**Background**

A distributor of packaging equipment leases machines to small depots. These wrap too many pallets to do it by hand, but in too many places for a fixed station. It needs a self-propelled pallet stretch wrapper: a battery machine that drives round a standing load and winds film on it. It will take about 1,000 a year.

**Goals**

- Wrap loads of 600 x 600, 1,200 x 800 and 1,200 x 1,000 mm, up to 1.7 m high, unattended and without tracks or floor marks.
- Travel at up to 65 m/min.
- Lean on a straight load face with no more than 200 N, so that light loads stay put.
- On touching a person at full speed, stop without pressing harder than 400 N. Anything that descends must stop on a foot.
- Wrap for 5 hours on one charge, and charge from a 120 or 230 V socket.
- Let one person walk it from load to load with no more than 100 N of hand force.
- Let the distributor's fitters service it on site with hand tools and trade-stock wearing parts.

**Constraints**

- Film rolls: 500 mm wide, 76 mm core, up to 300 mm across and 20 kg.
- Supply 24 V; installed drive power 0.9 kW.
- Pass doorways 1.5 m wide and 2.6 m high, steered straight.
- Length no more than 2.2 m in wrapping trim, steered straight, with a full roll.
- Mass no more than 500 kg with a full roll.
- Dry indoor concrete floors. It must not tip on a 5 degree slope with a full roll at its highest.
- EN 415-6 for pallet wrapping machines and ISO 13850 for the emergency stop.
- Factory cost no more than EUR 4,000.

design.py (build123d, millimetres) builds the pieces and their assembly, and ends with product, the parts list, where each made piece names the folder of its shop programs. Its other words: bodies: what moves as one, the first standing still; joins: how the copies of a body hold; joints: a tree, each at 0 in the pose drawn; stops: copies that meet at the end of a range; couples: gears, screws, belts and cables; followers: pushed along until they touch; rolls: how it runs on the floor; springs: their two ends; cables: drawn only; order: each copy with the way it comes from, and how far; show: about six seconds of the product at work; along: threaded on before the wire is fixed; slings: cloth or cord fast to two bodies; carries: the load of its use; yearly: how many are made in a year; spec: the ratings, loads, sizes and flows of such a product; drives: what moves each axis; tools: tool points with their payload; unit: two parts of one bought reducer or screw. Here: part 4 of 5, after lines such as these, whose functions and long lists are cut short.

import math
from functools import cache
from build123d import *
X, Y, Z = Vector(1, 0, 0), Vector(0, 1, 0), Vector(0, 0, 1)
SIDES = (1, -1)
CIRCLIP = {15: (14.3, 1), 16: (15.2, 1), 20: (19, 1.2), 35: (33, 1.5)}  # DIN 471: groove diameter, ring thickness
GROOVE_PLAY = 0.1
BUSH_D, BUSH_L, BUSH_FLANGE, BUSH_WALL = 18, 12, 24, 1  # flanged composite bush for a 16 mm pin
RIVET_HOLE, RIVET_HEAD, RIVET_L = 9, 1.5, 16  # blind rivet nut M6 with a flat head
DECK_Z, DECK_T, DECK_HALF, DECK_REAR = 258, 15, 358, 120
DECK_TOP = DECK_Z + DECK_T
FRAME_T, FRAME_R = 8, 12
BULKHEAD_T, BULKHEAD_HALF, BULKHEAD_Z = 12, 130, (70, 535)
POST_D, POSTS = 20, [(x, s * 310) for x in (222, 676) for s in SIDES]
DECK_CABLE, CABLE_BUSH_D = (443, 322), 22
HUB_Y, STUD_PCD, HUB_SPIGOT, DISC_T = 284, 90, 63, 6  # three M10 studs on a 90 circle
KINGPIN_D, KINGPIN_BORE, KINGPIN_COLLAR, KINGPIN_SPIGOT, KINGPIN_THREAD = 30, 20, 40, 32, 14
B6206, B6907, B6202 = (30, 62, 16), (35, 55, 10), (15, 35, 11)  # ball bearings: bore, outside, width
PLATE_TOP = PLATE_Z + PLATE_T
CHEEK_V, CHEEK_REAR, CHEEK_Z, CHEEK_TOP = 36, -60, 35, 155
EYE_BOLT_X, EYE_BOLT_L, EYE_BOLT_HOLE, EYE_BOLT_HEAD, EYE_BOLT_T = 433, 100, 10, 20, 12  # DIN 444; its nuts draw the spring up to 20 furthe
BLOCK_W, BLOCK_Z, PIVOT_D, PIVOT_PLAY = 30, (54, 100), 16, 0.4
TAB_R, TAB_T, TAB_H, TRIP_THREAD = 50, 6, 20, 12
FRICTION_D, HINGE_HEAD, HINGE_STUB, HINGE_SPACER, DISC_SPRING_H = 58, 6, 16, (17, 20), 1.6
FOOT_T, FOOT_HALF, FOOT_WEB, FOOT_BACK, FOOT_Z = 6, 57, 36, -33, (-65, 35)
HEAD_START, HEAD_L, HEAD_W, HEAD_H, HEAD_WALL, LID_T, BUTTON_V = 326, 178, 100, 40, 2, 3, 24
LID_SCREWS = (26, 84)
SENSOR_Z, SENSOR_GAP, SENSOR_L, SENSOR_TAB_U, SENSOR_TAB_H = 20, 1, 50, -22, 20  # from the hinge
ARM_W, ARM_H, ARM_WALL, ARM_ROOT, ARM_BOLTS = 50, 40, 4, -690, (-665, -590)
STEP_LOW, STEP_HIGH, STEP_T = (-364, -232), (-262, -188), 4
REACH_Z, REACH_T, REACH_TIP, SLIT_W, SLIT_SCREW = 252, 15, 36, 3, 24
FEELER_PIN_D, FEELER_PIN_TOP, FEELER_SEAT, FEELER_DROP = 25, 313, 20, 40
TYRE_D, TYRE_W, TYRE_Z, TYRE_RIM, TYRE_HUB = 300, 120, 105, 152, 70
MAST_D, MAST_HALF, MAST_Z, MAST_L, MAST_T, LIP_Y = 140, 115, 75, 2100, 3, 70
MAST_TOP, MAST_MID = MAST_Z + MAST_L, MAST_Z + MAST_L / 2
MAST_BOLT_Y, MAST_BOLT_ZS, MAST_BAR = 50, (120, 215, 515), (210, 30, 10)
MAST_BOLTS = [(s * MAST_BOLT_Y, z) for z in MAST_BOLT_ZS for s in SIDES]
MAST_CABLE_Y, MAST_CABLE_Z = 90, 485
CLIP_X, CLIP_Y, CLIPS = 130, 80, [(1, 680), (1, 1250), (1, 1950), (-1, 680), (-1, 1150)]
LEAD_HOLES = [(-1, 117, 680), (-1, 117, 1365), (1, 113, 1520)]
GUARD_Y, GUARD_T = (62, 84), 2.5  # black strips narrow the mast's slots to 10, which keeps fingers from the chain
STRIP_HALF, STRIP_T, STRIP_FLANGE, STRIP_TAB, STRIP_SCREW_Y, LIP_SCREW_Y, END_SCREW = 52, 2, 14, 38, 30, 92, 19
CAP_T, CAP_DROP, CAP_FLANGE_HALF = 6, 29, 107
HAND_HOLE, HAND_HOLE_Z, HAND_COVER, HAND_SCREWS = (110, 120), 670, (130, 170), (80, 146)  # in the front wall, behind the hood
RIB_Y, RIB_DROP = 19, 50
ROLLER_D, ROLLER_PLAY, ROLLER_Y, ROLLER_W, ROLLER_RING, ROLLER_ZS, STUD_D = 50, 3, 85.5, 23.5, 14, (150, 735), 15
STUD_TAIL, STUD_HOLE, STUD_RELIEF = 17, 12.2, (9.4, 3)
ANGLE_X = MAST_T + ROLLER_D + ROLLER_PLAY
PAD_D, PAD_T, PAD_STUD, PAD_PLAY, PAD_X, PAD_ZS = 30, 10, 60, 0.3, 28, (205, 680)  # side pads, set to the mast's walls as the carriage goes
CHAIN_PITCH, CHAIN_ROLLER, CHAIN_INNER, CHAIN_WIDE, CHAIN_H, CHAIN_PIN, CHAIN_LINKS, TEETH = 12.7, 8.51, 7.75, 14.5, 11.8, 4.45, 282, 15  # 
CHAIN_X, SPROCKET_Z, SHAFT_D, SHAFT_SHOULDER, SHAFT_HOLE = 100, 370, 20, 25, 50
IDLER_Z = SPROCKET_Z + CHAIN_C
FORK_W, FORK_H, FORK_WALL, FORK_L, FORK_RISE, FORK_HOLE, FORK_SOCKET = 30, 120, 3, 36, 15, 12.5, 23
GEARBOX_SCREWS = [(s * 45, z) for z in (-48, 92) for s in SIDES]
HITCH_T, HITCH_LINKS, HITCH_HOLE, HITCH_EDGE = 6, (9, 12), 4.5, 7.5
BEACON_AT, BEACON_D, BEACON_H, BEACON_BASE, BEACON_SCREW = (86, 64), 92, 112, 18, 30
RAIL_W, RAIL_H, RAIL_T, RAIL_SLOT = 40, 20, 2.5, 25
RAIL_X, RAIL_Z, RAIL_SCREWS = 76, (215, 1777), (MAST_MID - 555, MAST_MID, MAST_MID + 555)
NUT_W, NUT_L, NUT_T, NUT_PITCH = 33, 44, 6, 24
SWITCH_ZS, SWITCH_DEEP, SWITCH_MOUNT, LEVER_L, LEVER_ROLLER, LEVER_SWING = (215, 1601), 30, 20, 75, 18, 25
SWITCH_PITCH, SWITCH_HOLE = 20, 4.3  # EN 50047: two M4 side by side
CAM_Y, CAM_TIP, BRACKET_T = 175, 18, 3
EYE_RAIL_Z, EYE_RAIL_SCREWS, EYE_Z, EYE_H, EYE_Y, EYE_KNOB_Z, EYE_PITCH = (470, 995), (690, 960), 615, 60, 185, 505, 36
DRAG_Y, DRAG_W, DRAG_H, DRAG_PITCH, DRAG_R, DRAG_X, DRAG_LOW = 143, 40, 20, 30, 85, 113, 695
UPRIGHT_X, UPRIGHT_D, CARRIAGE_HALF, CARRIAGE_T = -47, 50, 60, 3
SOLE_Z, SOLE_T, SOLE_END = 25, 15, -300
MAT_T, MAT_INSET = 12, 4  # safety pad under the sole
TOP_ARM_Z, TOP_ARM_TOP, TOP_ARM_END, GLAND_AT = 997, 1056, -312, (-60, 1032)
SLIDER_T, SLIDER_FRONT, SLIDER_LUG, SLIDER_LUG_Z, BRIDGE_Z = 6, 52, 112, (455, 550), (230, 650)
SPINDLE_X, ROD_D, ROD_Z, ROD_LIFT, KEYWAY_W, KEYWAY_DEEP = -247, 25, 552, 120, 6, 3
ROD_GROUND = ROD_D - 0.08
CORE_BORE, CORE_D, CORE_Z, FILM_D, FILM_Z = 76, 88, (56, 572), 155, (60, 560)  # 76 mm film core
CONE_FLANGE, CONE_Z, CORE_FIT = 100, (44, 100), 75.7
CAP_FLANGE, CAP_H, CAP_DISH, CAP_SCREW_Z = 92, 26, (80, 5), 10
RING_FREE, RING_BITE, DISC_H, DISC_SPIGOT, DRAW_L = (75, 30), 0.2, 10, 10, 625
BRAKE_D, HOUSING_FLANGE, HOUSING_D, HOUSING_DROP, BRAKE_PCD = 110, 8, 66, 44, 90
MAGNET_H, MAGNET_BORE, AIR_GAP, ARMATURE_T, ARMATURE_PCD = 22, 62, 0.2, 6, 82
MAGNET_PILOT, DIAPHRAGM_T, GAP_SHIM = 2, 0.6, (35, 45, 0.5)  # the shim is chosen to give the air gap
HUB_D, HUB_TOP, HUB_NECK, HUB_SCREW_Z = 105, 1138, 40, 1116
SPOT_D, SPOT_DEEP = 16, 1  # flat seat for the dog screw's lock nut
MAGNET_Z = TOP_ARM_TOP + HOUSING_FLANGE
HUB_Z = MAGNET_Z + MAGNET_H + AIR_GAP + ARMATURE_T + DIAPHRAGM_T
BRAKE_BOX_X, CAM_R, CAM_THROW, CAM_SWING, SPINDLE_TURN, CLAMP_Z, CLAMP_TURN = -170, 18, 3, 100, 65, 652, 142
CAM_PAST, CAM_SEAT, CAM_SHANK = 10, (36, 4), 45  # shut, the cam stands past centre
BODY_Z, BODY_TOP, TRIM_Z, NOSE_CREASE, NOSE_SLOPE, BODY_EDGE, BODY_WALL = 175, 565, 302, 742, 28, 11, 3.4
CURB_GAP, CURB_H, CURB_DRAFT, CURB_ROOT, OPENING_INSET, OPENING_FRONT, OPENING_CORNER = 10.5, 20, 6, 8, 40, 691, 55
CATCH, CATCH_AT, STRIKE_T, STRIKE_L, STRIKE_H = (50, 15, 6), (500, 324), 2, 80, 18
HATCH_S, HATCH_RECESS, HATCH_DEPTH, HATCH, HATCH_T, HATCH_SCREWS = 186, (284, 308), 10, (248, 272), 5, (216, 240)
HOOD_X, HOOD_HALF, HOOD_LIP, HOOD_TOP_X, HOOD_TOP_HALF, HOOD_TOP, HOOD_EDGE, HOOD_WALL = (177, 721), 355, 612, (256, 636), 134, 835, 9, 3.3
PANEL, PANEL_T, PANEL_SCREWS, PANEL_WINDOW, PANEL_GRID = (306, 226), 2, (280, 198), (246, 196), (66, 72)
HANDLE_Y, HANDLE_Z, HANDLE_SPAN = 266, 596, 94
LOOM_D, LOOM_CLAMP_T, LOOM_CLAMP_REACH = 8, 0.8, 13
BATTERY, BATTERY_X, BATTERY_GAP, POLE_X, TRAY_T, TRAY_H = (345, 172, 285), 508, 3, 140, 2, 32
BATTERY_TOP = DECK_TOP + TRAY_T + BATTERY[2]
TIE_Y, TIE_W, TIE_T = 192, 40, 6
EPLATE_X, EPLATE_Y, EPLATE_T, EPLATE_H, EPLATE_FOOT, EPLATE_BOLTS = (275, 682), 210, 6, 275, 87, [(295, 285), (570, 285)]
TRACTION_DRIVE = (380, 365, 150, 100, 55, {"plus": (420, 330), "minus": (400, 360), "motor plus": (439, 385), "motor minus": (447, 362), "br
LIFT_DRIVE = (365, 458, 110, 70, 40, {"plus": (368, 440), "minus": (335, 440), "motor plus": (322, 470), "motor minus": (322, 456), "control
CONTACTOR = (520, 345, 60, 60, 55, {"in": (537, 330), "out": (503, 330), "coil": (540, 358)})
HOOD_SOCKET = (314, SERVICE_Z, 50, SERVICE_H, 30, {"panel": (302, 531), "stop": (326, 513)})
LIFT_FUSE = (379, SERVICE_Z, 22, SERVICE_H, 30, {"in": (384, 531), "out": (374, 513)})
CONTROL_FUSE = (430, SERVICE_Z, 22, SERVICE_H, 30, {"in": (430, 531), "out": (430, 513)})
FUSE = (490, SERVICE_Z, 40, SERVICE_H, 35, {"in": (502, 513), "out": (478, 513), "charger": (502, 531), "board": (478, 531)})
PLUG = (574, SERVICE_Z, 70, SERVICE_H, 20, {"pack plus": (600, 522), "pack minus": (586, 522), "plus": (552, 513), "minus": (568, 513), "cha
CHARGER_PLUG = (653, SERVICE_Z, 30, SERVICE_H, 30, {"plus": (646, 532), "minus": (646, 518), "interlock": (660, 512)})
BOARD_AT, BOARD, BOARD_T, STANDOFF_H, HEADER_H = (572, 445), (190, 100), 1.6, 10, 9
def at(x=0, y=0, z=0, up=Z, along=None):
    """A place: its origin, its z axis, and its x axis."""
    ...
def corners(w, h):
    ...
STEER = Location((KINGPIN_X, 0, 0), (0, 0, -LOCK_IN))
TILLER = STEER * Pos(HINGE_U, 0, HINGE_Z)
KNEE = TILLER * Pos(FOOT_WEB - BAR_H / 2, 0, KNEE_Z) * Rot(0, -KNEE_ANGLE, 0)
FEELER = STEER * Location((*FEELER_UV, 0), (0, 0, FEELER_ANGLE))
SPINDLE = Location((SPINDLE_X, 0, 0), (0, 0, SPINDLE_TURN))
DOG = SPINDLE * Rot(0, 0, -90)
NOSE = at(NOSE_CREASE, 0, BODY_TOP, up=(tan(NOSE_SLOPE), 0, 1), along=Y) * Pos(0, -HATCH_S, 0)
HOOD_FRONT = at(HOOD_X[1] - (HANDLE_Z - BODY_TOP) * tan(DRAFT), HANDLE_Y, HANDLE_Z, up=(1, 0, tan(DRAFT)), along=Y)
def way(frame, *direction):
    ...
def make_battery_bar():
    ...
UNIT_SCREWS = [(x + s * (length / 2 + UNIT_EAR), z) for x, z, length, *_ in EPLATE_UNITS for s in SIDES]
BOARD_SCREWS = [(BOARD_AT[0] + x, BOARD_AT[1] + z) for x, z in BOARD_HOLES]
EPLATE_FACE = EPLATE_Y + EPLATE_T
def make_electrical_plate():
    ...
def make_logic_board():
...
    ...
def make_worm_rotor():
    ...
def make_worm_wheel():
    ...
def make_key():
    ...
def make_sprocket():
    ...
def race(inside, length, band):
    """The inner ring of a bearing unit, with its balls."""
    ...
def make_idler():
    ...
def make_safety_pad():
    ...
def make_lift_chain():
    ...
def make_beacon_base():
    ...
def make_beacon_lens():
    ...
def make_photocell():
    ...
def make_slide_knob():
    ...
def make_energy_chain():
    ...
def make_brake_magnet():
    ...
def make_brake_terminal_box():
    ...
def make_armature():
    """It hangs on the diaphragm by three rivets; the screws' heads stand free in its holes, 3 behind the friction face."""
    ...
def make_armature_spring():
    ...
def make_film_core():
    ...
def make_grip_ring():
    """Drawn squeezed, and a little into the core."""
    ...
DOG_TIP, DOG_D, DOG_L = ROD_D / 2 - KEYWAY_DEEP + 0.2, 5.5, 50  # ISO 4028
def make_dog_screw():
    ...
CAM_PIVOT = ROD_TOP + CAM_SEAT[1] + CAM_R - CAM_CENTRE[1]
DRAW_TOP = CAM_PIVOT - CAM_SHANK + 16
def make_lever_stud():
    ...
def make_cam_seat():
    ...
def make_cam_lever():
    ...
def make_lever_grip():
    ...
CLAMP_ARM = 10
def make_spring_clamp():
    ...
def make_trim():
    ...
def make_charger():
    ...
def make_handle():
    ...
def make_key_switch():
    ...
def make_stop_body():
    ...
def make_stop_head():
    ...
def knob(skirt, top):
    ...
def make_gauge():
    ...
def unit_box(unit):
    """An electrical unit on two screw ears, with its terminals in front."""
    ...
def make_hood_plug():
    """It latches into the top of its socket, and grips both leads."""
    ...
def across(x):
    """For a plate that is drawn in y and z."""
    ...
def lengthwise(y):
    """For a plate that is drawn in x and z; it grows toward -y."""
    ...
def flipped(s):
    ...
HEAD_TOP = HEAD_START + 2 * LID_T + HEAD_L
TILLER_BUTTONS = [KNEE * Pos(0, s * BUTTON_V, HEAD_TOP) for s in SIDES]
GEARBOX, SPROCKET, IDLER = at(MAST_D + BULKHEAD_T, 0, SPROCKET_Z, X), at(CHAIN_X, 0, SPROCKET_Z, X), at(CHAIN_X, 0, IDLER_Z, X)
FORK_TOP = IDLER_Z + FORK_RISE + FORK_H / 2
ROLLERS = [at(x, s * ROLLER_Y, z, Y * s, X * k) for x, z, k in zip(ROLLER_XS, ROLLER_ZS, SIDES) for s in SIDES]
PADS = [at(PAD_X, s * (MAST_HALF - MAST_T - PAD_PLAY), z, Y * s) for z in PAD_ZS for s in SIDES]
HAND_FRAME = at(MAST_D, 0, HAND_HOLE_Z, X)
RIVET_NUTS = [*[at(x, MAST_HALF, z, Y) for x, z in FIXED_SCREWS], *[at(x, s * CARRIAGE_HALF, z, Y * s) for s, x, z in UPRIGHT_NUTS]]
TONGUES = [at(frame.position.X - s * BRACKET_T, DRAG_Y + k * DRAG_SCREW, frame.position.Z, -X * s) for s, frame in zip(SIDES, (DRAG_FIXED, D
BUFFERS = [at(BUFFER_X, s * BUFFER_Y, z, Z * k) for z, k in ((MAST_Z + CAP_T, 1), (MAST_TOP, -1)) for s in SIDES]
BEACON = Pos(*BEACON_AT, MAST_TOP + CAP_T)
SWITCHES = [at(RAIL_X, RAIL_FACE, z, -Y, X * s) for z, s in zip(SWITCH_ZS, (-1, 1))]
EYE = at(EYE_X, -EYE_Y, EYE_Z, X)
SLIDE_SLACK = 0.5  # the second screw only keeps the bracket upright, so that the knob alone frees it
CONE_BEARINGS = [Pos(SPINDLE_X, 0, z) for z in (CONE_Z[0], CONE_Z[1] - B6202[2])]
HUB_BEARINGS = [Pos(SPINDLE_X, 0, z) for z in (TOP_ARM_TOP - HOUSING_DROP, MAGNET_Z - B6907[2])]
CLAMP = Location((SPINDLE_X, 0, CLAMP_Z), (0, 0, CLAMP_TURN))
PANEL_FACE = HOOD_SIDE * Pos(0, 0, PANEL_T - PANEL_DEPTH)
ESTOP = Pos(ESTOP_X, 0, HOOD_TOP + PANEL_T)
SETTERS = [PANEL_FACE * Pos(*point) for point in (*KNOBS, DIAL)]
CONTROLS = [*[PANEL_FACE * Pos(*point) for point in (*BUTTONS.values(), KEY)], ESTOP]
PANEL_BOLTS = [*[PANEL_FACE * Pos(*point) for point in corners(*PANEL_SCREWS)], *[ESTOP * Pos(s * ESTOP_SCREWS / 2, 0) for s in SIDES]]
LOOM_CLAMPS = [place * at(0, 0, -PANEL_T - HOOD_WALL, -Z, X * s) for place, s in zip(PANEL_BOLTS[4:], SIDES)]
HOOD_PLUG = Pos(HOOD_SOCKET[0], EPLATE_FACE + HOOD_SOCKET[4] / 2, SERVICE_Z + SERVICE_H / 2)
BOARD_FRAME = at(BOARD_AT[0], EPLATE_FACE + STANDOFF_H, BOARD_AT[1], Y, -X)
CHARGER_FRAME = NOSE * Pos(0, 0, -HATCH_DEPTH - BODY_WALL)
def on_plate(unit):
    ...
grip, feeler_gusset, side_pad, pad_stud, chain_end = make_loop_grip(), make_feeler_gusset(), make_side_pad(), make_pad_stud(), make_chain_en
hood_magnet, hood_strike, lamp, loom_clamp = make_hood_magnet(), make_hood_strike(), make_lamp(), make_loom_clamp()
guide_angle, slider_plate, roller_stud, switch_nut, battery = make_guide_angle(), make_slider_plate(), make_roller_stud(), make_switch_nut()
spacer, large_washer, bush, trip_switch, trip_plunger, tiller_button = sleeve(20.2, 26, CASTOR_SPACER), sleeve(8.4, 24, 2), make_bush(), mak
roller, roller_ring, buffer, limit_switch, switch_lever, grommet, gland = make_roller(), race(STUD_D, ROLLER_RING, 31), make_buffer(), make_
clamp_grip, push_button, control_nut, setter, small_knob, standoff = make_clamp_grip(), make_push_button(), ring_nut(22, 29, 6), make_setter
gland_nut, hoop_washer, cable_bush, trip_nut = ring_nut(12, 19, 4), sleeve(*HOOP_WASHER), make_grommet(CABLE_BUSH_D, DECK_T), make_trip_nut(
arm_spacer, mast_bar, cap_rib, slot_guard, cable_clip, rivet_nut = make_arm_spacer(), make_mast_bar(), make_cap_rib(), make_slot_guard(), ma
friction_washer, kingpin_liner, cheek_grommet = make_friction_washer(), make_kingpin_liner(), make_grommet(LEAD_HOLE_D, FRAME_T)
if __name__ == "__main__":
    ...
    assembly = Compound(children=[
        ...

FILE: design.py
        *fit("Lid screw", [KNEE * Pos(*point, HEAD_TOP) for point in corners(*LID_SCREWS)]),  # Lid screw
        *[KNEE * at(0, s * HEAD_W / 2, HEAD_START + LID_T + HEAD_L / 2, X, Y * s) * grip for s in SIDES],  # Loop grip
        *[place * tiller_button for place in TILLER_BUTTONS],  # Tiller button
        *[TILLER * at(0, s * CHEEK_V, 0, -Y * s) * bush for s in SIDES],  # Tiller bush
        *[TILLER * at(0, s * (CHEEK_V + FRAME_T), 0, Y * s) * friction_washer for s in SIDES],  # Friction washer
        TILLER * at(up=Y) * make_tiller_pin(),  # Tiller pin-1
        TILLER * at(0, BUSH_WALL - CHEEK_V, 0, Y) * make_hinge_spacer(),  # Hinge spacer-1
        TILLER * at(0, FOOT_HALF, 0, Y) * make_disc_spring(),  # Disc spring-1
        *fit("Tiller nut", [TILLER * at(0, FOOT_HALF + DISC_SPRING_H, 0, Y)]),  # Tiller nut

        FEELER * at(0, 0, PLATE_TOP + ARM_H / 2, X, Z) * make_feeler_tube(),  # Feeler tube-1
        *[FEELER * Pos(a, 0, PLATE_TOP) * arm_spacer for a in ARM_BOLTS],  # Arm spacer
        *[FEELER * lengthwise(b) * feeler_gusset for b in (ARM_W / 2 + STEP_T, -ARM_W / 2)],  # Feeler gusset
        FEELER * at(STEP_LOW[0], 0, PLATE_TOP + ARM_H, Y.cross(RAMP), RAMP) * make_feeler_ramp(),  # Feeler ramp-1
        FEELER * at(STEP_LOW[1], 0, PLATE_TOP, RISER.cross(Y), RISER) * make_feeler_riser(),  # Feeler riser-1
        FEELER * Pos(0, 0, REACH_Z) * make_feeler_bar(),  # Feeler bar-1
        *fit("Arm washer", [FEELER * Pos(a, 0, PLATE_TOP + ARM_H) for a in ARM_BOLTS]),  # Arm washer
        *fit("Arm bolt", [FEELER * Pos(a, 0, PLATE_TOP + ARM_H + WASHERS[10][2]) for a in ARM_BOLTS]),  # Arm bolt
        *fit("Slit screw", [FEELER * at(SLIT_SCREW, ARM_W / 2, REACH_Z + REACH_T / 2, Y)]),  # Slit screw
        FEELER * make_feeler_pin(),  # Feeler pin-1
        FEELER * Pos(0, 0, TYRE_Z) * make_feeler_tyre(),  # Feeler tyre-1
        FEELER * Pos(0, 0, TYRE_Z) * make_feeler_rim(),  # Feeler rim-1
        FEELER * Pos(0, 0, TYRE_Z - TYRE_HUB / 2) * wheel_bearings(TYRE_HUB, 42, 12.5),  # Feeler bearings-1
        FEELER * at(0, 0, TYRE_Z - TYRE_HUB / 2, -Z) * make_circlip(FEELER_SEAT),  # Feeler circlip-1

        make_mast(),  # Mast-1
        *[Pos(ANGLE_X, s * (MAST_HALF - MAST_T), MAST_MID) * flipped(-s) * guide_angle for s in SIDES],  # Guide angle
        Pos(0, 0, MAST_Z) * make_mast_foot(),  # Mast foot-1
        Pos(0, 0, MAST_TOP) * make_mast_cap(),  # Mast cap-1
        *[Pos(0, 0, MAST_TOP) * lengthwise(y) * cap_rib for y in (RIB_Y + CAP_T, -RIB_Y)],  # Cap rib
        *[at(MAST_D - MAST_T - MAST_BAR[2], 0, z, X) * mast_bar for z in MAST_BOLT_ZS],  # Mast bar
        *[Pos(MAST_T, y, MAST_Z + CAP_T + 1) * slot_guard for y in (GUARD_Y[0], -GUARD_Y[1])],  # Slot guard
        *[at(MAST_D - MAST_T, s * CLIP_Y, z, -X) * cable_clip for s, z in CLIPS],  # Cable clip
        Pos(MAST_T - STRIP_T, 0, MAST_Z) * make_cover_strip(),  # Cover strip-1
        HAND_FRAME * make_hand_cover(),  # Hand cover-1
        *fit("Cover screw", [HAND_FRAME * Pos(*point, STRIP_T) for point in corners(*HAND_SCREWS)]),  # Cover screw
        *fit("Mast bolt", [at(MAST_D - MAST_T - MAST_BAR[2], y, z, -X) for y, z in MAST_BOLTS]),  # Mast bolt
        *fit("Strip screw", [at(MAST_T - STRIP_T, s * STRIP_SCREW_Y, z, -X) for z in (MAST_Z + END_SCREW, MAST_TOP - END_SCREW) for s in SIDES]),  # Strip screw
        *fit("Lip screw", [at(0, s * LIP_SCREW_Y, MAST_TOP - END_SCREW, -X) for s in SIDES]),  # Lip screw
        *[place * buffer for place in BUFFERS],  # Buffer
        *fit("Buffer screw", [place * at(0, 0, -CAP_T, -Z) for place in BUFFERS]),  # Buffer screw
        BEACON * make_beacon_base(),  # Beacon base-1
        BEACON * make_beacon_lens(),  # Beacon lens-1
        *fit("Beacon screw", [BEACON * at(0, s * BEACON_SCREW, -CAP_T, -Z) for s in SIDES]),  # Beacon screw
        *[at(x, s * MAST_HALF, z, Y * s) * grommet for s, x, z in LEAD_HOLES],  # Grommet
        *[at(MAST_D + BULKHEAD_T, s * MAST_CABLE_Y, MAST_CABLE_Z, X) * cable_bush for s in SIDES],  # Cable bush
        Pos(*DECK_CABLE, DECK_TOP) * cable_bush,  # Cable bush-3

        GEARBOX * make_worm_box(),  # Worm box-1
        GEARBOX * make_lift_motor(),  # Lift motor-1
        GEARBOX * make_worm_rotor(),  # Worm rotor-1
        GEARBOX * make_worm_wheel(),  # Worm wheel-1
        GEARBOX * make_key(),  # Key-1
        *fit("Gearbox screw", [GEARBOX * Pos(*point, 8) for point in GEARBOX_SCREWS]),  # Gearbox screw
        SPROCKET * make_sprocket(),  # Sprocket-1
        SPROCKET * at(0, 0, -SPROCKET_T / 2, -Z) * sleeve(*END_WASHER),  # Sprocket washer-1
        *fit("Sprocket screw", [SPROCKET * at(0, 0, -SPROCKET_T / 2 - END_WASHER[2], -Z)]),  # Sprocket screw
        SPROCKET * make_lift_chain(),  # Lift chain-1
        at(CHAIN_X, 0, IDLER_Z + FORK_RISE, -Y) * make_idler_fork(),  # Idler fork-1

        IDLER * Rot(0, 0, 180 / TEETH) * make_idler(),  # Idler-1
        IDLER * Pos(0, 0, FORK_WALL - FORK_W / 2) * race(12.1, FORK_W - 2 * FORK_WALL, 31),  # Idler ring-1
        *fit("Idler bolt", [IDLER * at(0, 0, -FORK_W / 2, -Z)]),  # Idler bolt
        *fit("Idler nut", [IDLER * Pos(0, 0, FORK_W / 2)]),  # Idler nut
        *fit("Tension bolt", [at(CHAIN_X, 0, FORK_TOP - FORK_WALL, -Z)]),  # Tension bolt
        *fit("Fork nut", [Pos(CHAIN_X, 0, FORK_TOP)]),  # Fork nut
        *fit("Tension nut", [Pos(CHAIN_X, 0, MAST_TOP + CAP_T)]),  # Tension nut

        Location((RAIL_X, -MAST_HALF, 0), (0, 0, 180)) * make_switch_rail(),  # Switch rail-1
        Location((UPRIGHT_X, -UPRIGHT_SEAT, 0), (0, 0, 180)) * make_photocell_rail(),  # Photocell rail-1
        *fit("Rail screw", [at(RAIL_X, -MAST_HALF - RAIL_T, z, -Y) for z in RAIL_SCREWS]),  # Rail screw
        *[place * at(0, -SWITCH_MOUNT, -RAIL_T, -Z) * switch_nut for place in SWITCHES],  # Switch nut
        at(UPRIGHT_X, EYE_FACE + RAIL_T, EYE_KNOB_Z + NUT_PITCH / 2, Y) * make_slide_nut(),  # Slide nut-1
        *[place * limit_switch for place in SWITCHES],  # Limit switch
        SWITCHES[0] * Rot(0, 0, LEVER_SWING) * switch_lever,  # Switch lever-1
        SWITCHES[1] * Rot(0, 0, 180) * switch_lever,  # Switch lever-2
        *fit("Switch screw", [place * Pos(s * SWITCH_PITCH / 2, -SWITCH_MOUNT, SWITCH_DEEP - 4) for place in SWITCHES for s in SIDES]),  # Switch screw
        DRAG_FIXED * make_fixed_chain_bracket(),  # Fixed chain bracket-1
        DRAG_MOVING * make_moving_chain_bracket(),  # Moving chain bracket-1
        make_switch_cam(),  # Switch cam-1
        *[place * rivet_nut for place in RIVET_NUTS],  # Rivet nut
        *fit("Bracket screw", [place * Pos(0, 0, RIVET_HEAD + t) for place, t in zip(RIVET_NUTS, [BRACKET_T] * 6 + [RAIL_T] * 2)]),  # Bracket screw
        make_energy_chain(),  # Energy chain-1
        *[at(frame.position.X, DRAG_Y, frame.position.Z, Z, X * s) * chain_end for s, frame in zip(SIDES, (DRAG_FIXED, DRAG_MOVING))],  # Chain end
        *fit("Tongue screw", TONGUES),  # Tongue screw
        *fit("Tongue nut", [place * at(0, 0, -2 * BRACKET_T, -Z) for place in TONGUES]),  # Tongue nut

        Pos(UPRIGHT_X, 0, 0) * make_upright(),  # Upright-1
        Pos(0, 0, SOLE_Z) * make_sole(),  # Sole-1
        Pos(0, 0, SOLE_Z - MAT_T) * make_safety_pad(),  # Safety pad-1
        Pos(TOP_ARM_MID, 0, TOP_ARM_TOP) * flipped(-1) * make_top_arm(),  # Top arm-1
        *[lengthwise(y) * slider_plate for y in (CARRIAGE_HALF, -SLIDER_Y)],  # Slider plate
        at(SLIDER_FRONT - 2 * SLIDER_T, 0, sum(BRIDGE_Z) / 2, X) * make_slider_bridge(),  # Slider bridge-1
        across(CHAIN_X - HITCH_T / 2) * make_chain_anchor(),  # Chain anchor-1
        *[place * Pos(0, 0, CARRIAGE_HALF - ROLLER_Y) * roller_stud for place in ROLLERS],  # Roller stud
        *[place * roller for place in ROLLERS],  # Roller
        *[place * roller_ring for place in ROLLERS],  # Roller ring
        *[place * make_circlip(STUD_D) for place in (*[place * Pos(0, 0, ROLLER_RING) for place in ROLLERS], Pos(SPINDLE_X, 0, CONE_Z[1]))],  # Stud circlip
        *fit("Stud nut", [place * at(0, 0, SLIDER_Y - ROLLER_Y, -Z) for place in ROLLERS]),  # Stud nut
        *[place * side_pad for place in PADS],  # Side pad
        *[place * pad_stud for place in PADS],  # Pad stud
        *fit("Pad nut", [at(PAD_X, s * SLIDER_Y, z, -Y * s) for z in PAD_ZS for s in SIDES]),  # Pad nut
        make_photocell_bracket(),  # Photocell bracket-1
        at(UPRIGHT_X, EYE_FACE - BRACKET_T, EYE_KNOB_Z, -Y) * make_slide_knob(),  # Slide knob-1
        *fit("Slide screw", [at(UPRIGHT_X, EYE_FACE - BRACKET_T - SLIDE_SLACK, EYE_KNOB_Z + NUT_PITCH, -Y)]),  # Slide screw
        EYE * make_photocell(),  # Photocell-1
        *fit("Photocell screw", [EYE * at(s * EYE_PITCH / 2, -15, -BRACKET_T, -Z) for s in SIDES]),  # Photocell screw
        *[at(GLAND_AT[0], s * CARRIAGE_HALF, GLAND_AT[1], Y * s) * gland for s in SIDES],  # Gland
        *[at(GLAND_AT[0], s * (CARRIAGE_HALF - CARRIAGE_T), GLAND_AT[1], -Y * s) * gland_nut for s in SIDES],  # Gland nut

        Pos(SPINDLE_X, 0, SOLE_Z + SOLE_T) * make_cone_stud(),  # Cone stud-1
        *[place * make_bearing_ring(B6202, False) for place in CONE_BEARINGS],  # Cone inner ring
        *[place * make_bearing_ring(B6202, True) for place in CONE_BEARINGS],  # Cone outer ring
        Pos(SPINDLE_X, 0, CONE_Z[0]) * make_core_cone(),  # Core cone-1
        SPINDLE * make_film_core(),  # Film core-1
        Pos(SPINDLE_X, 0, 0) * tread(CORE_D, FILM_D, FILM_Z[0], FILM_Z[1] - FILM_Z[0], 6),  # Film roll-1
        Pos(SPINDLE_X, 0, TOP_ARM_TOP) * make_brake_housing(),  # Brake housing-1
        *[place * make_bearing_ring(B6907, False) for place in HUB_BEARINGS],  # Hub inner ring
        *[place * make_bearing_ring(B6907, True) for place in HUB_BEARINGS],  # Hub outer ring
        Pos(SPINDLE_X, 0, MAGNET_Z) * make_brake_magnet(),  # Brake magnet-1
        Pos(SPINDLE_X, 0, MAGNET_Z) * make_brake_terminal_box(),  # Brake terminal box-1
        *fit("Brake screw", [at(SPINDLE_X + x, y, TOP_ARM_TOP - CARRIAGE_T, -Z) for x, y in BRAKE_SCREWS]),  # Brake screw
        DOG * Pos(0, 0, HUB_Z - DIAPHRAGM_T - ARMATURE_T) * make_armature(),  # Brake armature-1
        DOG * Pos(0, 0, HUB_Z - DIAPHRAGM_T) * make_armature_spring(),  # Armature spring-1
        Pos(SPINDLE_X, 0, MAGNET_Z) * sleeve(*GAP_SHIM),  # Gap shim-1
        *fit("Armature screw", [DOG * at(*point, HUB_Z - DIAPHRAGM_T, -Z) for point in ARMATURE_SCREWS]),  # Armature screw
        DOG * Pos(0, 0, HUB_Z) * make_brake_hub(),  # Brake hub-1
        SPINDLE * at(0, 0, TOP_ARM_TOP - HOUSING_DROP, -Z) * make_circlip(B6907[0]),  # Hub circlip-1
        DOG * at(0, 0, HUB_SCREW_Z, X) * make_dog_screw(),  # Dog screw-1
        *fit("Dog nut", [DOG * at(HUB_D / 2 - SPOT_DEEP, 0, HUB_SCREW_Z, X)]),  # Dog nut
        DOG * make_spindle_rod(),  # Spindle rod-1
        SPINDLE * Pos(0, 0, CORE_Z[1]) * make_core_cap(),  # Core cap-1
        *fit("Cap set screw", [SPINDLE * at(ROD_GROUND / 2 + 25, 0, CORE_Z[1] + CAP_SCREW_Z, X)]),  # Cap set screw
        SPINDLE * Pos(0, 0, DISC_Z) * make_grip_ring(),  # Grip ring-1
        SPINDLE * Pos(0, 0, DISC_Z) * make_pressure_disc(),  # Pressure disc-1
        *fit("Draw rod", [SPINDLE * Pos(0, 0, DRAW_TOP)]),  # Draw rod
        *fit("Draw nut", [SPINDLE * at(0, 0, DISC_Z - DISC_H, -Z)]),  # Draw nut
        SPINDLE * Pos(0, 0, ROD_TOP) * make_cam_seat(),  # Cam seat-1
        SPINDLE * Pos(0, 0, CAM_PIVOT) * make_lever_stud(),  # Lever stud-1
        SPINDLE * Pos(0, 0, CAM_PIVOT) * make_cam_lever(),  # Cam lever-1
        SPINDLE * at(0, 0, CAM_PIVOT, X) * make_lever_grip(),  # Lever grip-1
        CLAMP * make_spring_clamp(),  # Spring clamp-1
        *[CLAMP * Pos(50, s * (CLAMP_ARM + 1.2), 9) * clamp_grip for s in SIDES],  # Clamp grip

        *[Location((BATTERY_X, s * (BATTERY[1] + BATTERY_GAP) / 2, DECK_TOP + TRAY_T), (0, 0, 90 - 90 * s)) * battery for s in SIDES],  # Battery
        Pos(BATTERY_X, 0, BATTERY_TOP) * make_battery_bar(),  # Battery bar-1
        *fit("Tie rod", [Pos(BATTERY_X, s * TIE_Y, DECK_Z + 320) for s in SIDES]),  # Tie rod
        *fit("Tie nut", [Pos(BATTERY_X, s * TIE_Y, BATTERY_TOP + TIE_T) for s in SIDES]),  # Tie nut
        Pos(0, 0, DECK_TOP) * make_electrical_plate(),  # Electrical plate-1
        *fit("Plate bolt", [Pos(*point, DECK_TOP + EPLATE_T) for point in EPLATE_BOLTS]),  # Plate bolt
        on_plate(TRACTION_DRIVE) * unit_box(TRACTION_DRIVE),  # Traction drive-1
        on_plate(LIFT_DRIVE) * unit_box(LIFT_DRIVE),  # Lift drive-1
        on_plate(LIFT_FUSE) * unit_box(LIFT_FUSE),  # Lift fuse-1
        on_plate(CONTACTOR) * unit_box(CONTACTOR),  # Contactor-1
        on_plate(FUSE) * unit_box(FUSE),  # Main fuse-1
        on_plate(PLUG) * unit_box(PLUG),  # Battery plug-1
        on_plate(CONTROL_FUSE) * unit_box(CONTROL_FUSE),  # Control fuse-1
        on_plate(CHARGER_PLUG) * unit_box(CHARGER_PLUG),  # Charger plug-1
        on_plate(HOOD_SOCKET) * unit_box(HOOD_SOCKET),  # Hood socket-1
        HOOD_PLUG * make_hood_plug(),  # Hood plug-1
        *fit("Unit screw", [at(x, EPLATE_FACE + 3, z, Y) for x, z in UNIT_SCREWS]),  # Unit screw
        *[at(x, EPLATE_FACE, z, Y) * standoff for x, z in BOARD_SCREWS],  # Standoff
        BOARD_FRAME * make_logic_board(),  # Logic board-1
        *fit("Board screw", [at(x, EPLATE_FACE + STANDOFF_H + BOARD_T, z, Y) for x, z in BOARD_SCREWS]),  # Board screw

        make_body(),  # Body-1
        make_trim(),  # Trim strip-1
        *[Pos(*point, BODY_TOP + CURB_H) * large_washer for point in POSTS],  # Body washer
        *fit("Body screw", [Pos(*point, BODY_TOP + CURB_H + 2) for point in POSTS]),  # Body screw
        NOSE * Pos(0, 0, -HATCH_DEPTH) * make_hatch(),  # Hatch-1
        CHARGER_FRAME * make_charger(),  # Charger-1
        *fit("Hatch screw", [NOSE * Pos(*point, HATCH_T - HATCH_DEPTH) for point in corners(*HATCH_SCREWS)]),  # Hatch screw
        make_hood(),  # Hood-1
        *[Pos(CATCH_AT[0], s * CATCH_AT[1], BODY_TOP + CURB_H) * hood_magnet for s in SIDES],  # Hood magnet
        *[at(CATCH_AT[0], 0, CATCH_TOP, Z, X * s) * hood_strike for s in SIDES],  # Hood strike
        HOOD_FRONT * make_handle(),  # Hood handle-1
        *fit("Handle screw", [HOOD_FRONT * at(s * HANDLE_SPAN / 2, 0, -HOOD_WALL, -Z) for s in SIDES]),  # Handle screw
        PANEL_FACE * Pos(0, 0, -PANEL_T) * make_control_panel(),  # Control panel-1
        ESTOP * Pos(0, 0, -PANEL_T) * make_stop_plate(),  # Stop plate-1
        *fit("Panel screw", PANEL_BOLTS),  # Panel screw
        *[place * loom_clamp for place in LOOM_CLAMPS],  # Loom clamp
        *fit("Panel nut", [*[place * at(0, 0, -PANEL_T - HOOD_WALL, -Z) for place in PANEL_BOLTS[:4]], *[place * Pos(0, 0, LOOM_CLAMP_T) for place in LOOM_CLAMPS]]),  # Panel nut
        CONTROLS[0] * push_button,  # Stop button-1
        CONTROLS[1] * push_button,  # Start button-1
        *[place * push_button for place in CONTROLS[2:4]],  # Selector button
        CONTROLS[4] * push_button,  # Reset button-1
        CONTROLS[5] * make_key_switch(),  # Key switch-1
        ESTOP * make_stop_body(),  # Emergency stop-1
        ESTOP * make_stop_head(),  # Mushroom head-1
        *[place * at(0, 0, -PANEL_T, -Z) * control_nut for place in CONTROLS],  # Control nut
        *[place * setter for place in SETTERS],  # Potentiometer
        *fit("Bush nut", SETTERS),  # Bush nut
        *[place * small_knob for place in SETTERS[:4]],  # Knob
        SETTERS[4] * knob(50, 26),  # Tension dial-1
        PANEL_FACE * Pos(*GAUGE) * make_gauge(),  # Battery gauge-1
        *[PANEL_FACE * Pos(*point) * lamp for point in LAMPS],  # Mode lamp
    ])


# The product

COUNT = {
    2: "Skirt carrier, Skirt lug, Gusset, Axle hanger, Eye nut, Axle bearing, Drive rim, Drive tyre, Cheek, V bar, Pivot block, Switch tab, Kingpin inner ring, Kingpin outer ring, Wheel spacer, Front wheel, Front tread, "
       "Front wheel bearings, Axle washer, Front axle screw, Bumper bracket, Bumper cam, Pivot pin, Pivot circlip, Bumper switch, Switch plunger, Switch lock nut, Loop grip, Tiller button, Tiller bush, Feeler gusset, Arm washer, Arm bolt, "
       "Guide angle, Lip screw, Beacon screw, Limit switch, Switch lever, Switch nut, Chain end, Slider plate, Photocell screw, Gland, Gland nut, Cone inner ring, Cone outer ring, Hub inner ring, Hub outer ring, Clamp grip, "
       "Battery, Tie rod, Tie nut, Plate bolt, Handle screw, Selector button, Kingpin liner, Cheek grommet, Friction washer, Arm spacer, Cap rib, Slot guard, Hood magnet, Hood strike, Loom clamp, Mode lamp",
    3: "Grommet, Cable bush, Mast bar, Rail screw, Armature screw",
    4: "Pivot bush, Stud nut, Tongue nut, Body post, Axle bolt, Strip screw, Buffer, Buffer screw, Gearbox screw, Switch screw, Tongue screw, Roller stud, Roller, Roller ring, Brake screw, Body washer, Body screw, Hatch screw, Knob, "
       "Lid screw, Cover screw, Side pad, Pad stud, Pad nut",
    5: "Cable clip, Stud circlip, Potentiometer, Bush nut",
    6: "Wheel nut, Skirt screw, Hoop washer, Hoop screw, Mast bolt, Standoff, Board screw, Panel screw, Panel nut",
    7: "Control nut",
    8: "Rivet nut, Bracket screw",
    18: "Unit screw",
}
COPIES = {name: count for count, names in COUNT.items() for name in names.split(", ")}


def every(names):
    """The copies of the pieces named; a name with a number stands for that copy alone."""
    return [copy for name in names.split(", ") for copy in ([name] if name[-1].isdigit() else [f"{name}-{k + 1}" for k in range(COPIES.get(name, 1))])]


def some(name, first, last):
    return ", ".join(every(name)[first - 1:last])


def made(names, material, finish, **more):
    return {name: {"folder": name.lower().replace(" ", "_"), "material": material, "finish": finish, **more} for name in names.split(", ")}


def bought(sold_as, *parts, **more):
    """The pieces of one bought unit, each as (name, material, finish, grams, thread, ...)."""
    return {name: {"bought": sold_as, "material": material, "finish": finish, "grams": grams, **({"threads": list(threads)} if threads else {}), **more} for name, material, finish, grams, *threads in parts}


PITCH = {3: 0.5, 4: 0.7, 5: 0.8, 6: 1, 8: 1.25, 10: 1.5, 12: 1.75}


def thread(male, d, start, end, pitch=None):
    start, end = [(0, 0, p) if isinstance(p, (int, float)) else p for p in (start, end)]
    return {"male": male, "d": d, "pitch": pitch or PITCH[d], "from": list(start), "to": list(end)}


def tapped(d, points, z0, z1):
    return [thread(False, d, (*point, z0), (*point, z1)) for point in points]


STEEL, BLACK, RED, ZINC = "mild steel S235", "#1c1d1f paint", "#c8321e paint", "zinc steel"
COVER, DARK = "#1e2023 plastic", "black plastic"
STUD_THREADS = [thread(True, 10, (*point, HUB_Y), (*point, HUB_Y + 20)) for point in WHEEL_STUDS]
BEZEL_THREAD = thread(True, 22, -16, 0, 1.5)
FILM_BRAKE = "electromagnetic brake 24 V 11 W, 15 N m, armature on a diaphragm spring"


def bearing(name, number, size, grams):
    sold_as = f"ball bearing {number}-2RS, {size[0]} x {size[1]} x {size[2]}"
    return bought(sold_as, (f"{name} inner ring", "bearing steel", "steel", 0.3 * grams), (f"{name} outer ring", "bearing steel", "steel", 0.7 * grams))


def circlip(name, d, grams):
    root, t = CIRCLIP[d]
    return bought(f"shaft circlip DIN 471 {d} x {t}, groove {root} x {t + GROOVE_PLAY:g}", (name, "spring steel", "blackened spring steel", grams))


PIECES = {
    **made("Deck", STEEL, BLACK, threads=tapped(8, [(BATTERY_X, s * TIE_Y) for s in SIDES], 0, DECK_T)),
    **made("Left skirt, Right skirt, Skirt carrier, Skirt lug, Cross plate, Bulkhead, Gusset, Axle hanger, Body post, Spring anchor, Battery tray, Battery bar, "
           "Steering plate, Cheek, Fender, Spring post, V bar, Pivot block, Switch tab, Sensor tab, Bumper bracket, Bumper cam, Arm spacer, "
           "Tiller foot, Tiller stem, Tiller neck, Head floor, Tiller head, Lid seat, Head lid, Loop grip, Feeler tube, Feeler gusset, Feeler ramp, Feeler riser, Feeler bar, Moving chain bracket, Switch cam, Photocell bracket", STEEL, BLACK),
    **made("Kingpin boss, Kingpin, Stop pin, Pivot pin", "structural steel S355", BLACK),
    **made("Mast, Mast bar, Guide angle, Mast foot, Mast cap, Cap rib, Cover strip, Hand cover, Fixed chain bracket, Upright, Sole, Top arm, Slider plate, Slider bridge, Chain anchor", STEEL, RED),
    **made("Kingpin spacer, Hinge spacer, Eye sleeve, Idler fork, Slide nut, Switch nut, Hood strike", STEEL, ZINC),
    **made("Feeler pin", "steel C45", "blackened steel"),
    **made("Front axle, Core cap", "steel C45", ZINC),
    **made("Spindle rod", "steel 42CrMo4", "blackened steel"),
    **made("Tiller pin", "steel C45", ZINC, threads=[thread(True, 10, FOOT_HALF + HINGE_STUB, FOOT_HALF + 0.5)]),
    **made("Roller stud", "steel C45", ZINC, threads=[thread(True, 12, -SLIDER_T - STUD_TAIL, 3 - SLIDER_T)]),
    **made("Cone stud", "steel C45", ZINC, threads=[thread(True, 12, -SOLE_T, -STUD_RELIEF[1])]),
    **made("Steering spring", "spring steel", "steel"),
    **made("Switch rail, Photocell rail", "aluminium 6063-T6", BLACK),
    **made("Core cone, Pressure disc, Brake housing", "aluminium 6061-T6", "aluminium"),
    **made("Brake hub", "aluminium 6061-T6", BLACK),
    **made("Electrical plate, Stop plate", "aluminium 5052-H32", "aluminium"),
    **made("Control panel", "aluminium 5052-H32", "#34373b paint"),
    **made("Body, Hood, Hatch", "ABS", COVER),
    **made("Hoop", "TPU", COVER),
    **made("Logic board", "FR4", "green"),
    **{name: {"bought": code} for name, code in FASTENERS.items()},
    "Gland": {"bought": "GLAND M12", "finish": "grey plastic"},
    **bought("drive axle with differential gearbox 30:1, DC motor 24 V 700 W and 10 N m brake with a latching hand release and its microswitch in series with the coil",
             ("Axle case", "aluminium", "aluminium", 7500), ("Traction motor", "steel", "dark grey paint", 5600), ("Parking brake", "steel", "zinc steel", 1900), ("Brake release", "steel", "zinc steel", 420),
             ("Traction rotor", "steel", "copper", 3600), ("Countershaft", "steel", "steel", 850), ("Differential", "steel", "steel", 2400),
             ("Left half shaft", "steel", "steel", 2700, *STUD_THREADS), ("Right half shaft", "steel", "steel", 2200, *STUD_THREADS), ("Axle bearing", "bearing steel", "steel", 130)),
    **bought("solid rubber drive wheel 250 x 70 on a steel rim, three holes on 90, 400 kg", ("Drive rim", "steel", "grey paint", 2600), ("Drive tyre", "rubber", "black rubber", 1700)),
    **bought("polyurethane wheel 125 x 50, bore 20, ball-bearing, cast iron, 500 kg", ("Front wheel", "cast iron", "dark grey paint", 1325), ("Front tread", "polyurethane", "black rubber", 217), ("Front wheel bearings", "bearing steel", "steel", 246)),
    **bought("pneumatic wheel 12 x 5.00-6, 300 x 120, bore 20, ball-bearing", ("Feeler tyre", "rubber", "#2b2b2b rubber", 1500), ("Feeler rim", "steel", "#232425 paint", 1100), ("Feeler bearings", "bearing steel", "steel", 190)),
    **bought("worm gearbox 100:1 with DC motor 24 V 200 W, self-locking", ("Worm box", "aluminium", "aluminium", 1700), ("Lift motor", "steel", "dark grey paint", 1900), ("Worm rotor", "steel", "copper", 1500),
             ("Worm wheel", "steel", "bronze", 700, thread(False, 6, SHAFT_END, SHAFT_END + 16))),
    **bought("sprocket 08B-1, 15 teeth, bore 20, keyway 6", ("Sprocket", "steel C45", "steel", 341)),
    **bought("shaft end washer 6.6 x 28 x 3", ("Sprocket washer", "steel", ZINC, 14)),
    **bought("idler sprocket 08B-1, 15 teeth, with ball bearing, bore 12", ("Idler", "steel", "steel", 170), ("Idler ring", "bearing steel", "steel", 50)),
    **bought(f"roller chain 08B-1, simplex, {CHAIN_LINKS - HITCH_LINKS[1] + HITCH_LINKS[0]} pitches with a connecting link at each end", ("Lift chain", "steel", "grey steel", 2500)),
    **bought(f"parallel key DIN 6885 A 6 x 6 x {KEY_L}", ("Key", "steel", "steel", 6)),
    **bought("polyamide guide roller 50 x 23 with ball bearing, bore 15", ("Roller", "pa6", "white plastic", 65), ("Roller ring", "bearing steel", "steel", 25)),
    **bought(f"swivel levelling foot {PAD_D}, polyamide, stud M10 x {PAD_STUD} with a hexagon socket", ("Side pad", "pa6", "white plastic", 7), ("Pad stud", "steel", ZINC, 35, thread(True, 10, -PAD_T, -PAD_T - PAD_STUD))),
    **bought(f"eye bolt DIN 444 LB M10 x {EYE_BOLT_L}", ("Eye bolt", "steel", ZINC, 75, thread(True, 10, (-EYE_BOLT_L, 0, 0), (-EYE_BOLT_HEAD, 0, 0)))),
    **bought("shim ring DIN 988 35 x 45 x 0.5", ("Gap shim", "steel", "steel", 2.5)),
    **bought("rubber ring 60 x 75 x 30, polyurethane 60 Shore A", ("Grip ring", "rubber", "black rubber", 57)),
    **bearing("Kingpin", 6206, B6206, 200), **bearing("Hub", 6907, B6907, 75), **bearing("Cone", 6202, B6202, 45),
    **circlip("Pivot circlip", PIVOT_D, 0.76), **circlip("Feeler circlip", FEELER_SEAT, 1.3), **circlip("Stud circlip", STUD_D, 0.72), **circlip("Hub circlip", B6907[0], 4),
    **bought("self-locking bearing nut M30 x 1.5", ("Kingpin nut", "steel", "steel", 43, thread(False, KINGPIN_D, 0, 7, 1.5))),
    **bought("rubber sleeve 29 x 50 x 24", ("Stop sleeve", "rubber", "black rubber", 38)),
    **bought("spacer sleeve 20.2 x 26 x 8", ("Wheel spacer", "steel", ZINC, 13)),

    **bought("large washer ISO 7093 M8", ("Axle washer", "steel", ZINC, 6)), **bought("large washer ISO 7093 M8", ("Body washer", "steel", ZINC, 6)),
    **bought("large washer ISO 7093 M6", ("Hoop washer", "steel", "blackened steel", 2.8)),
    **{name: entry for label in ("Tiller", "Pivot") for name, entry in bought("flanged composite bush 16 x 18 x 12, flange 24", (f"{label} bush", "steel", "steel", 6)).items()},
    **bought(f"friction washer 18.5 x {FRICTION_D} x {FRICTION_T}, moulded lining, friction 0.4", ("Friction washer", "phenolic laminate", "dark grey plastic", 30)),
    **bought("disc spring washer DIN 2093 28 x 10.2 x 1.5, free height 2.2", ("Disc spring", "spring steel", "blackened spring steel", 6)),
    **bought("blind rivet nut M6, flat head, sheet 0.5-3, steel", ("Rivet nut", "zinc steel", ZINC, 4.5, thread(False, 6, RIVET_HEAD - RIVET_L + 6.5, RIVET_HEAD - RIVET_L))),
    **bought("self-adhesive PVC flat strip 22 x 2.5", ("Slot guard", "pvc", DARK, 160)),
    **bought("self-adhesive cable clip 28 x 28", ("Cable clip", "pa6", "white plastic", 3)),
    **bought("push-in rubber cable bush 17 x 20", ("Kingpin liner", "rubber", "black rubber", 2.5)),
    **bought("snap-in rubber cable bush 9 x 14 for an 8 mm wall", ("Cheek grommet", "rubber", "black rubber", 3.3)),
    **bought("roller plunger switch M12 x 1, spring 20 N, opens after 2 mm, 3 mm overtravel, 1 NC + 1 NO, 24 V 3 A, IP67",
             ("Bumper switch", "brass", "nickel", 45, thread(True, TRIP_THREAD, -TRIP_SHANK, TRIP_NOSE, 1)), ("Switch plunger", "steel", "steel", 6)),
    **bought(f"thin lock nut M12 x 1, {TRIP_NUT[0]} across flats, {TRIP_NUT[1]} thick", ("Switch lock nut", "brass", "nickel", 1.5, thread(False, TRIP_THREAD, -TRIP_NUT[1], 0, 1))),
    **bought("inductive proximity switch M8 x 1, range 2 mm, 24 V, NPN open collector, NO, IP67", ("Tiller sensor", "brass", "nickel", 16, thread(True, 8, -SENSOR_L, 0, 1))),
    **bought("self-adhesive safety contact pad 270 x 112 x 12, opens at 50 N, 8 mm overtravel, 1 NC, 24 V 1 A", ("Safety pad", "rubber", "black rubber", 220)),
    **bought("push button M16 x 1, 2 NO, 24 V 2 A, IP65", ("Tiller button", "pa6", DARK, 15, thread(True, 16, -10, 0, 1))),
    **bought("rubber buffer 25 x 30, M6 tapped", ("Buffer", "rubber", "black rubber", 24, thread(False, 6, 0, 8))),
    **bought("flashing beacon 24 V 5 W, amber", ("Beacon base", "pa6", "white plastic", 160, *tapped(5, [(0, s * BEACON_SCREW) for s in SIDES], 0, 12)), ("Beacon lens", "pc", "#f07c10 plastic", 110)),
    **bought("snap-in rubber cable bush 9 x 14 for 3 mm sheet", ("Grommet", "rubber", "black rubber", 2.7)),
    **bought("snap-in rubber cable bush 17 x 22 for a 15 mm wall", ("Cable bush", "rubber", "black rubber", 6)),
    **bought("gland lock ring M12 x 1.5", ("Gland nut", "pa6", "grey plastic", 0.7, thread(False, 12, 0, 4, 1.5))),
    **bought("limit switch EN 50047 with adjustable roller lever, opens at 15 degrees, 1 NC, 24 V 3 A", ("Limit switch", "pbt", "dark grey plastic", 75), ("Switch lever", "steel", ZINC, 35)),
    **bought("diffuse photocell 24 V, NPN open collector, 50 x 50 x 18, range 1 m", ("Photocell", "abs", DARK, 45, *tapped(4, [(s * EYE_PITCH / 2, -15) for s in SIDES], 0, 10))),
    **bought("star knob 30 with stud M5 x 12", ("Slide knob", "pa6", DARK, 12, thread(True, 5, 0, -12))),
    **bought(f"energy chain 30 x 15 inside, pitch {DRAG_PITCH}, bend radius 75, with steel end brackets", ("Energy chain", "pa6", DARK, 480), ("Chain end", "steel", ZINC, 75)),
    **bought(FILM_BRAKE, ("Brake magnet", "steel", ZINC, 900, *tapped(5, BRAKE_SCREWS, 0, 13)), ("Brake terminal box", "pa6", DARK, 40), ("Brake armature", "steel", "#8a6a4a paint", 275)),
    **bought(FILM_BRAKE, ("Armature spring", "spring steel", "blackened spring steel", 21), flexible=True),
    **bought("set screw ISO 4028 M8 x 50 with dog point", ("Dog screw", "steel", "steel", 17, thread(True, 8, DOG_TIP + 4, DOG_TIP + DOG_L))),
    **bought(f"eccentric cam lever 100, throw {CAM_THROW}, tapped M8, with its thrust washer",
             ("Lever stud", "steel", "steel", 55, thread(False, 8, -CAM_SHANK, 20 - CAM_SHANK)), ("Cam lever", "steel", "blackened steel", 300), ("Lever grip", "pa6", DARK, 30), ("Cam seat", "steel", "blackened steel", 28)),
    **bought("spring clamp 25 mm", ("Spring clamp", "spring steel", ZINC, 15), flexible=True),
    **bought("spring clamp 25 mm", ("Clamp grip", "pvc", "#f06a1e plastic", 7)),
    **bought("stretch film roll 500 mm on a 76 mm core", ("Film roll", "ldpe", "#dfe4e6 plastic", 5900), ("Film core", "card", "#b89868 card", 600), prop=True),
    **bought("sealed gel traction battery 12 V 130 Ah", ("Battery", "pp", "grey plastic", 40000)),
    **bought("PWM motor controller 24 V 90 A, four-quadrant, with a brake output monitored for an open coil, enable and forward-inhibit inputs", ("Traction drive", "aluminium", "blue paint", 900)),
    **bought("PWM motor controller 24 V 25 A, reversing, with an enable input", ("Lift drive", "aluminium", "blue paint", 350)),
    **bought("DC contactor 24 V 100 A with a mirror contact", ("Contactor", "pa6", DARK, 380)),
    **bought("maxi blade fuse 60 A in its holder", ("Main fuse", "pa6", DARK, 90)),
    **bought("blade fuse 25 A in its holder", ("Lift fuse", "pa6", DARK, 30)),
    **bought("two-pole battery plug and socket 24 V 80 A", ("Battery plug", "pc", "red plastic", 110)),
    **bought("blade fuse 3 A in its holder", ("Control fuse", "pa6", DARK, 30)),
    **bought("charger plug and socket 24 V 30 A with two pilot contacts", ("Charger plug", "pc", "grey plastic", 45)),
    **bought("latching 21-pole plug and socket 24 V 5 A with cable grips", ("Hood socket", "pa6", DARK, 50), ("Hood plug", "pa6", "grey plastic", 35)),
    **bought("flat ferrite holding magnet 50 x 15 x 6 in a steel channel, 60 N", ("Hood magnet", "steel", ZINC, 27)),
    **bought(f"steel P-clip for an {LOOM_D} mm cable, hole 4.5", ("Loom clamp", "steel", ZINC, 3.5)),
    **bought("snap-in LED lamp 6 mm, 5 V 10 mA, green", ("Mode lamp", "pc", "green plastic", 0.6)),
    **bought("hexagon standoff M3 x 10, male and female", ("Standoff", "brass", "brass", 2, thread(True, 3, 0, -6), thread(False, 3, STANDOFF_H, STANDOFF_H - 7))),
    **bought("battery charger 24 V 20 A, 120/230 V mains inlet, earthed case, mains and output fuses, start interlock", ("Charger", "aluminium", "grey paint", 3200, *tapped(5, corners(*HATCH_SCREWS), 0, -9))),
    **bought("self-adhesive PVC rubbing strip 15 x 6", ("Trim strip", "pvc soft", "#d0402e plastic", 280)),
    **bought("bridge handle, 94 centres, M6", ("Hood handle", "pa6", DARK, 50, *tapped(6, [(s * HANDLE_SPAN / 2, 0) for s in SIDES], 0, 12))),
    **{name: entry for label, colour in (("Stop", "red"), ("Start", "white"), ("Selector", "black"), ("Reset", "yellow"))
       for name, entry in bought(f"push button 22 mm, {colour}, 24 V 3 A", (f"{label} button", "pa6", f"{colour} plastic", 30, BEZEL_THREAD)).items()},
    **bought("key switch 22 mm, 24 V 5 A", ("Key switch", "zinc", "chrome", 70, BEZEL_THREAD)),
    **bought("emergency stop button 22 mm, 58 mm head, 2 NC, 24 V 6 A", ("Emergency stop", "zinc", "chrome", 90, BEZEL_THREAD), ("Mushroom head", "pa6", "red plastic", 25)),
    **bought("fixing ring M22 x 1.5", ("Control nut", "pa6", "grey plastic", 3, thread(False, 22, 0, 6, 1.5))),
    **bought("potentiometer 10 k, bush M10 x 0.75, shaft 6", ("Potentiometer", "steel", "steel", 22, thread(True, 10, -PANEL_T, 6, 0.75))),
    **bought("push-on control knob 36 with skirt", ("Knob", "aluminium", "aluminium", 18)),
    **bought("push-on control knob 50 with skirt", ("Tension dial", "aluminium", "aluminium", 35)),
    **bought("LED battery gauge 24 V, snap-in", ("Battery gauge", "pc", "red plastic", 8)),
}


def joined(how, first, others):
    return [[a, b, how] for a in every(first) for b in every(others)]


def paired(how, first, second):
    return [[a, b, how] for a, b in zip(every(first), every(second))]


# The welds are MIG. The kingpin's boss is welded from below only, well clear of its bearing seats.
# The cells are sealed, and are charged with the hood on, through its vents. The hood stands round a steep curb, and two magnets hold it down.
JOINS = [
    *joined("weld", "Deck", "Skirt carrier, Skirt lug, Cross plate, Bulkhead, Gusset, Axle hanger, Kingpin boss, Stop pin, Body post, Spring anchor, Battery tray"),
    *joined("weld", "Cross plate", "Skirt carrier"), *joined("weld", "Bulkhead", "Gusset"),
    *joined("weld", "Steering plate", "Cheek, Fender, Kingpin, Spring post"), *paired("weld", "Cheek", "V bar"), *joined("weld", "Cheek", "Sensor tab"),
    *paired("weld", "V bar, V bar", "Pivot block, Switch tab"), *paired("weld", "Bumper cam, Bumper cam", "Pivot pin, Bumper bracket"),
    *paired("weld", "Tiller foot, Tiller stem, Tiller neck, Head floor, Tiller head", "Tiller stem, Tiller neck, Head floor, Tiller head, Lid seat"), *joined("weld", "Tiller head", "Loop grip"),
    *joined("weld", "Feeler gusset", "Feeler tube, Feeler ramp, Feeler riser, Feeler bar"), *joined("weld", "Feeler tube", "Arm spacer"),
    *joined("weld", "Mast", "Guide angle, Mast foot, Mast bar"), *joined("weld", "Mast cap", "Cap rib"),
    *joined("weld", "Upright", "Sole, Top arm, Slider plate"), *joined("weld", "Slider bridge", "Slider plate"), *joined("weld", "Chain anchor", "Slider plate-1"),
    *joined("press", "Kingpin boss", "Kingpin outer ring"), *joined("press", "Brake housing", "Hub outer ring"), *joined("press", "Core cone", "Cone outer ring"),
    *joined("press", "Stop pin", "Stop sleeve"), *joined("press", "Kingpin", "Kingpin liner"), *paired("press", "Cheek", "Tiller bush"), *paired("press", "Pivot block, Pivot block", "Pivot bush"),
    *paired("press", "Potentiometer", "Knob, Tension dial"), *joined("press", "Cam lever", "Lever grip"), *joined("clamp", "Spring clamp", "Spindle rod"),
    *[[copy, "Mast-1" if k < len(FIXED_SCREWS) else "Upright-1", "crimp"] for k, copy in enumerate(every("Rivet nut"))],  # each is set by folding its neck behind the wall
    *paired("snap", "Pivot circlip, Feeler circlip, Stud circlip, Hub circlip", "Pivot pin, Feeler pin, Roller stud, Cone stud, Brake hub"),
    *joined("snap", "Grommet, Cable bush-1, Cable bush-2", "Mast"), *joined("snap", "Cable bush-3", "Deck"), *paired("snap", "Cheek grommet", "Cheek"),
    *joined("glue", "Body", "Trim strip, Hood magnet"), *joined("glue", "Hood", "Hood strike"), *joined("glue", "Sole", "Safety pad"), *joined("glue", "Mast", "Slot guard, Cable clip"), *joined("snap", "Battery gauge, Mode lamp", "Control panel"),
    *paired("magnet", "Hood strike", "Hood magnet"), *joined("rests", "Hood", "Body"), *joined("rests", "Film core", "Core cone"),
]

HANDS = ((1, "left"), (2, "right"))
BODIES = {
    "frame": "Deck",
    "left wheel": "Left half shaft, Drive rim-1, Drive tyre-1, Wheel nut-1, Wheel nut-2, Wheel nut-3",
    "differential": "Differential",
    "right wheel": "Right half shaft, Drive rim-2, Drive tyre-2, Wheel nut-4, Wheel nut-5, Wheel nut-6",
    "countershaft": "Countershaft",
    "traction rotor": "Traction rotor",
    "brake release": "Brake release",
    "steering": "Steering plate, Cheek, Fender, Kingpin, Spring post, V bar, Pivot block, Kingpin inner ring, Kingpin spacer, Kingpin nut, Front axle, Wheel spacer, Front wheel bearings, Axle washer, Front axle screw, "
                "Hoop, Switch tab, Bumper switch, Switch lock nut, Pivot bush, Sensor tab, Tiller sensor, Sensor nut, "
                "Tiller bush, Hinge spacer, Friction washer, Kingpin liner, Cheek grommet, Feeler tube, Arm spacer, Feeler gusset, Feeler ramp, Feeler riser, Feeler bar, Arm washer, Arm bolt, Slit screw",
    "feeler height": "Feeler pin, Feeler bearings, Feeler circlip",
    "left front wheel": "Front wheel-1, Front tread-1",
    "right front wheel": "Front wheel-2, Front tread-2",
    "feeler": "Feeler tyre, Feeler rim",
    **{f"{side} bumper": f"Bumper bracket-{k}, Bumper cam-{k}, Pivot pin-{k}, Pivot circlip-{k}, {some('Hoop washer', 3 * k - 2, 3 * k)}, {some('Hoop screw', 3 * k - 2, 3 * k)}" for k, side in HANDS},
    "left plunger": "Switch plunger-1",
    "right plunger": "Switch plunger-2",
    "tiller": "Tiller foot, Tiller stem, Tiller neck, Head floor, Tiller head, Lid seat, Head lid, Lid screw, Loop grip, Tiller button, Tiller pin, Disc spring, Tiller nut",
    "carriage": "Upright, Sole, Safety pad, Top arm, Slider plate, Slider bridge, Chain anchor, Roller stud, Roller ring, Stud circlip, Stud nut, Side pad, Pad stud, Pad nut, Photocell rail, Slide nut, Photocell bracket, Slide knob, "
                "Slide screw, Photocell, Photocell screw, Gland, Gland nut, Moving chain bracket, Chain end-2, Switch cam, Tongue screw-3, Tongue screw-4, Tongue nut-3, Tongue nut-4, "
                f"Cone stud, Cone inner ring, Brake housing, Hub outer ring, Brake magnet, Brake terminal box, Brake screw, {some('Rivet nut', 3, 8)}, {some('Bracket screw', 3, 8)}",
    **{f"roller {k}": f"Roller-{k}" for k in range(1, len(ROLLERS) + 1)},
    "sprocket": "Worm wheel, Key, Sprocket, Sprocket washer, Sprocket screw",
    "worm": "Worm rotor",
    "idler": "Idler",
    "bottom switch": "Switch lever-1",
    "top switch": "Switch lever-2",
    # Cone and roll have bearings of their own, and turn with the hub only through the rod and its cap
    "spindle": "Brake hub, Armature spring, Armature screw, Gap shim, Hub inner ring, Hub circlip, Dog screw, Dog nut, Core cone, Cone outer ring, Film core, Film roll",
    "armature": "Brake armature",
    "rod": "Spindle rod, Core cap, Cap set screw, Grip ring, Cam seat, Spring clamp, Clamp grip",
    "draw rod": "Lever stud, Draw rod, Pressure disc, Draw nut",
    "release lever": "Cam lever, Lever grip",
}


def joint(name, kind, on, point, axis, moves=None, **more):
    return {"name": name, "type": kind, "on": on, "moves": moves or name, "at": list(point), "axis": list(axis), **more}


AHEAD, LEFT = way(STEER, 1, 0, 0), way(STEER, 0, 1, 0)
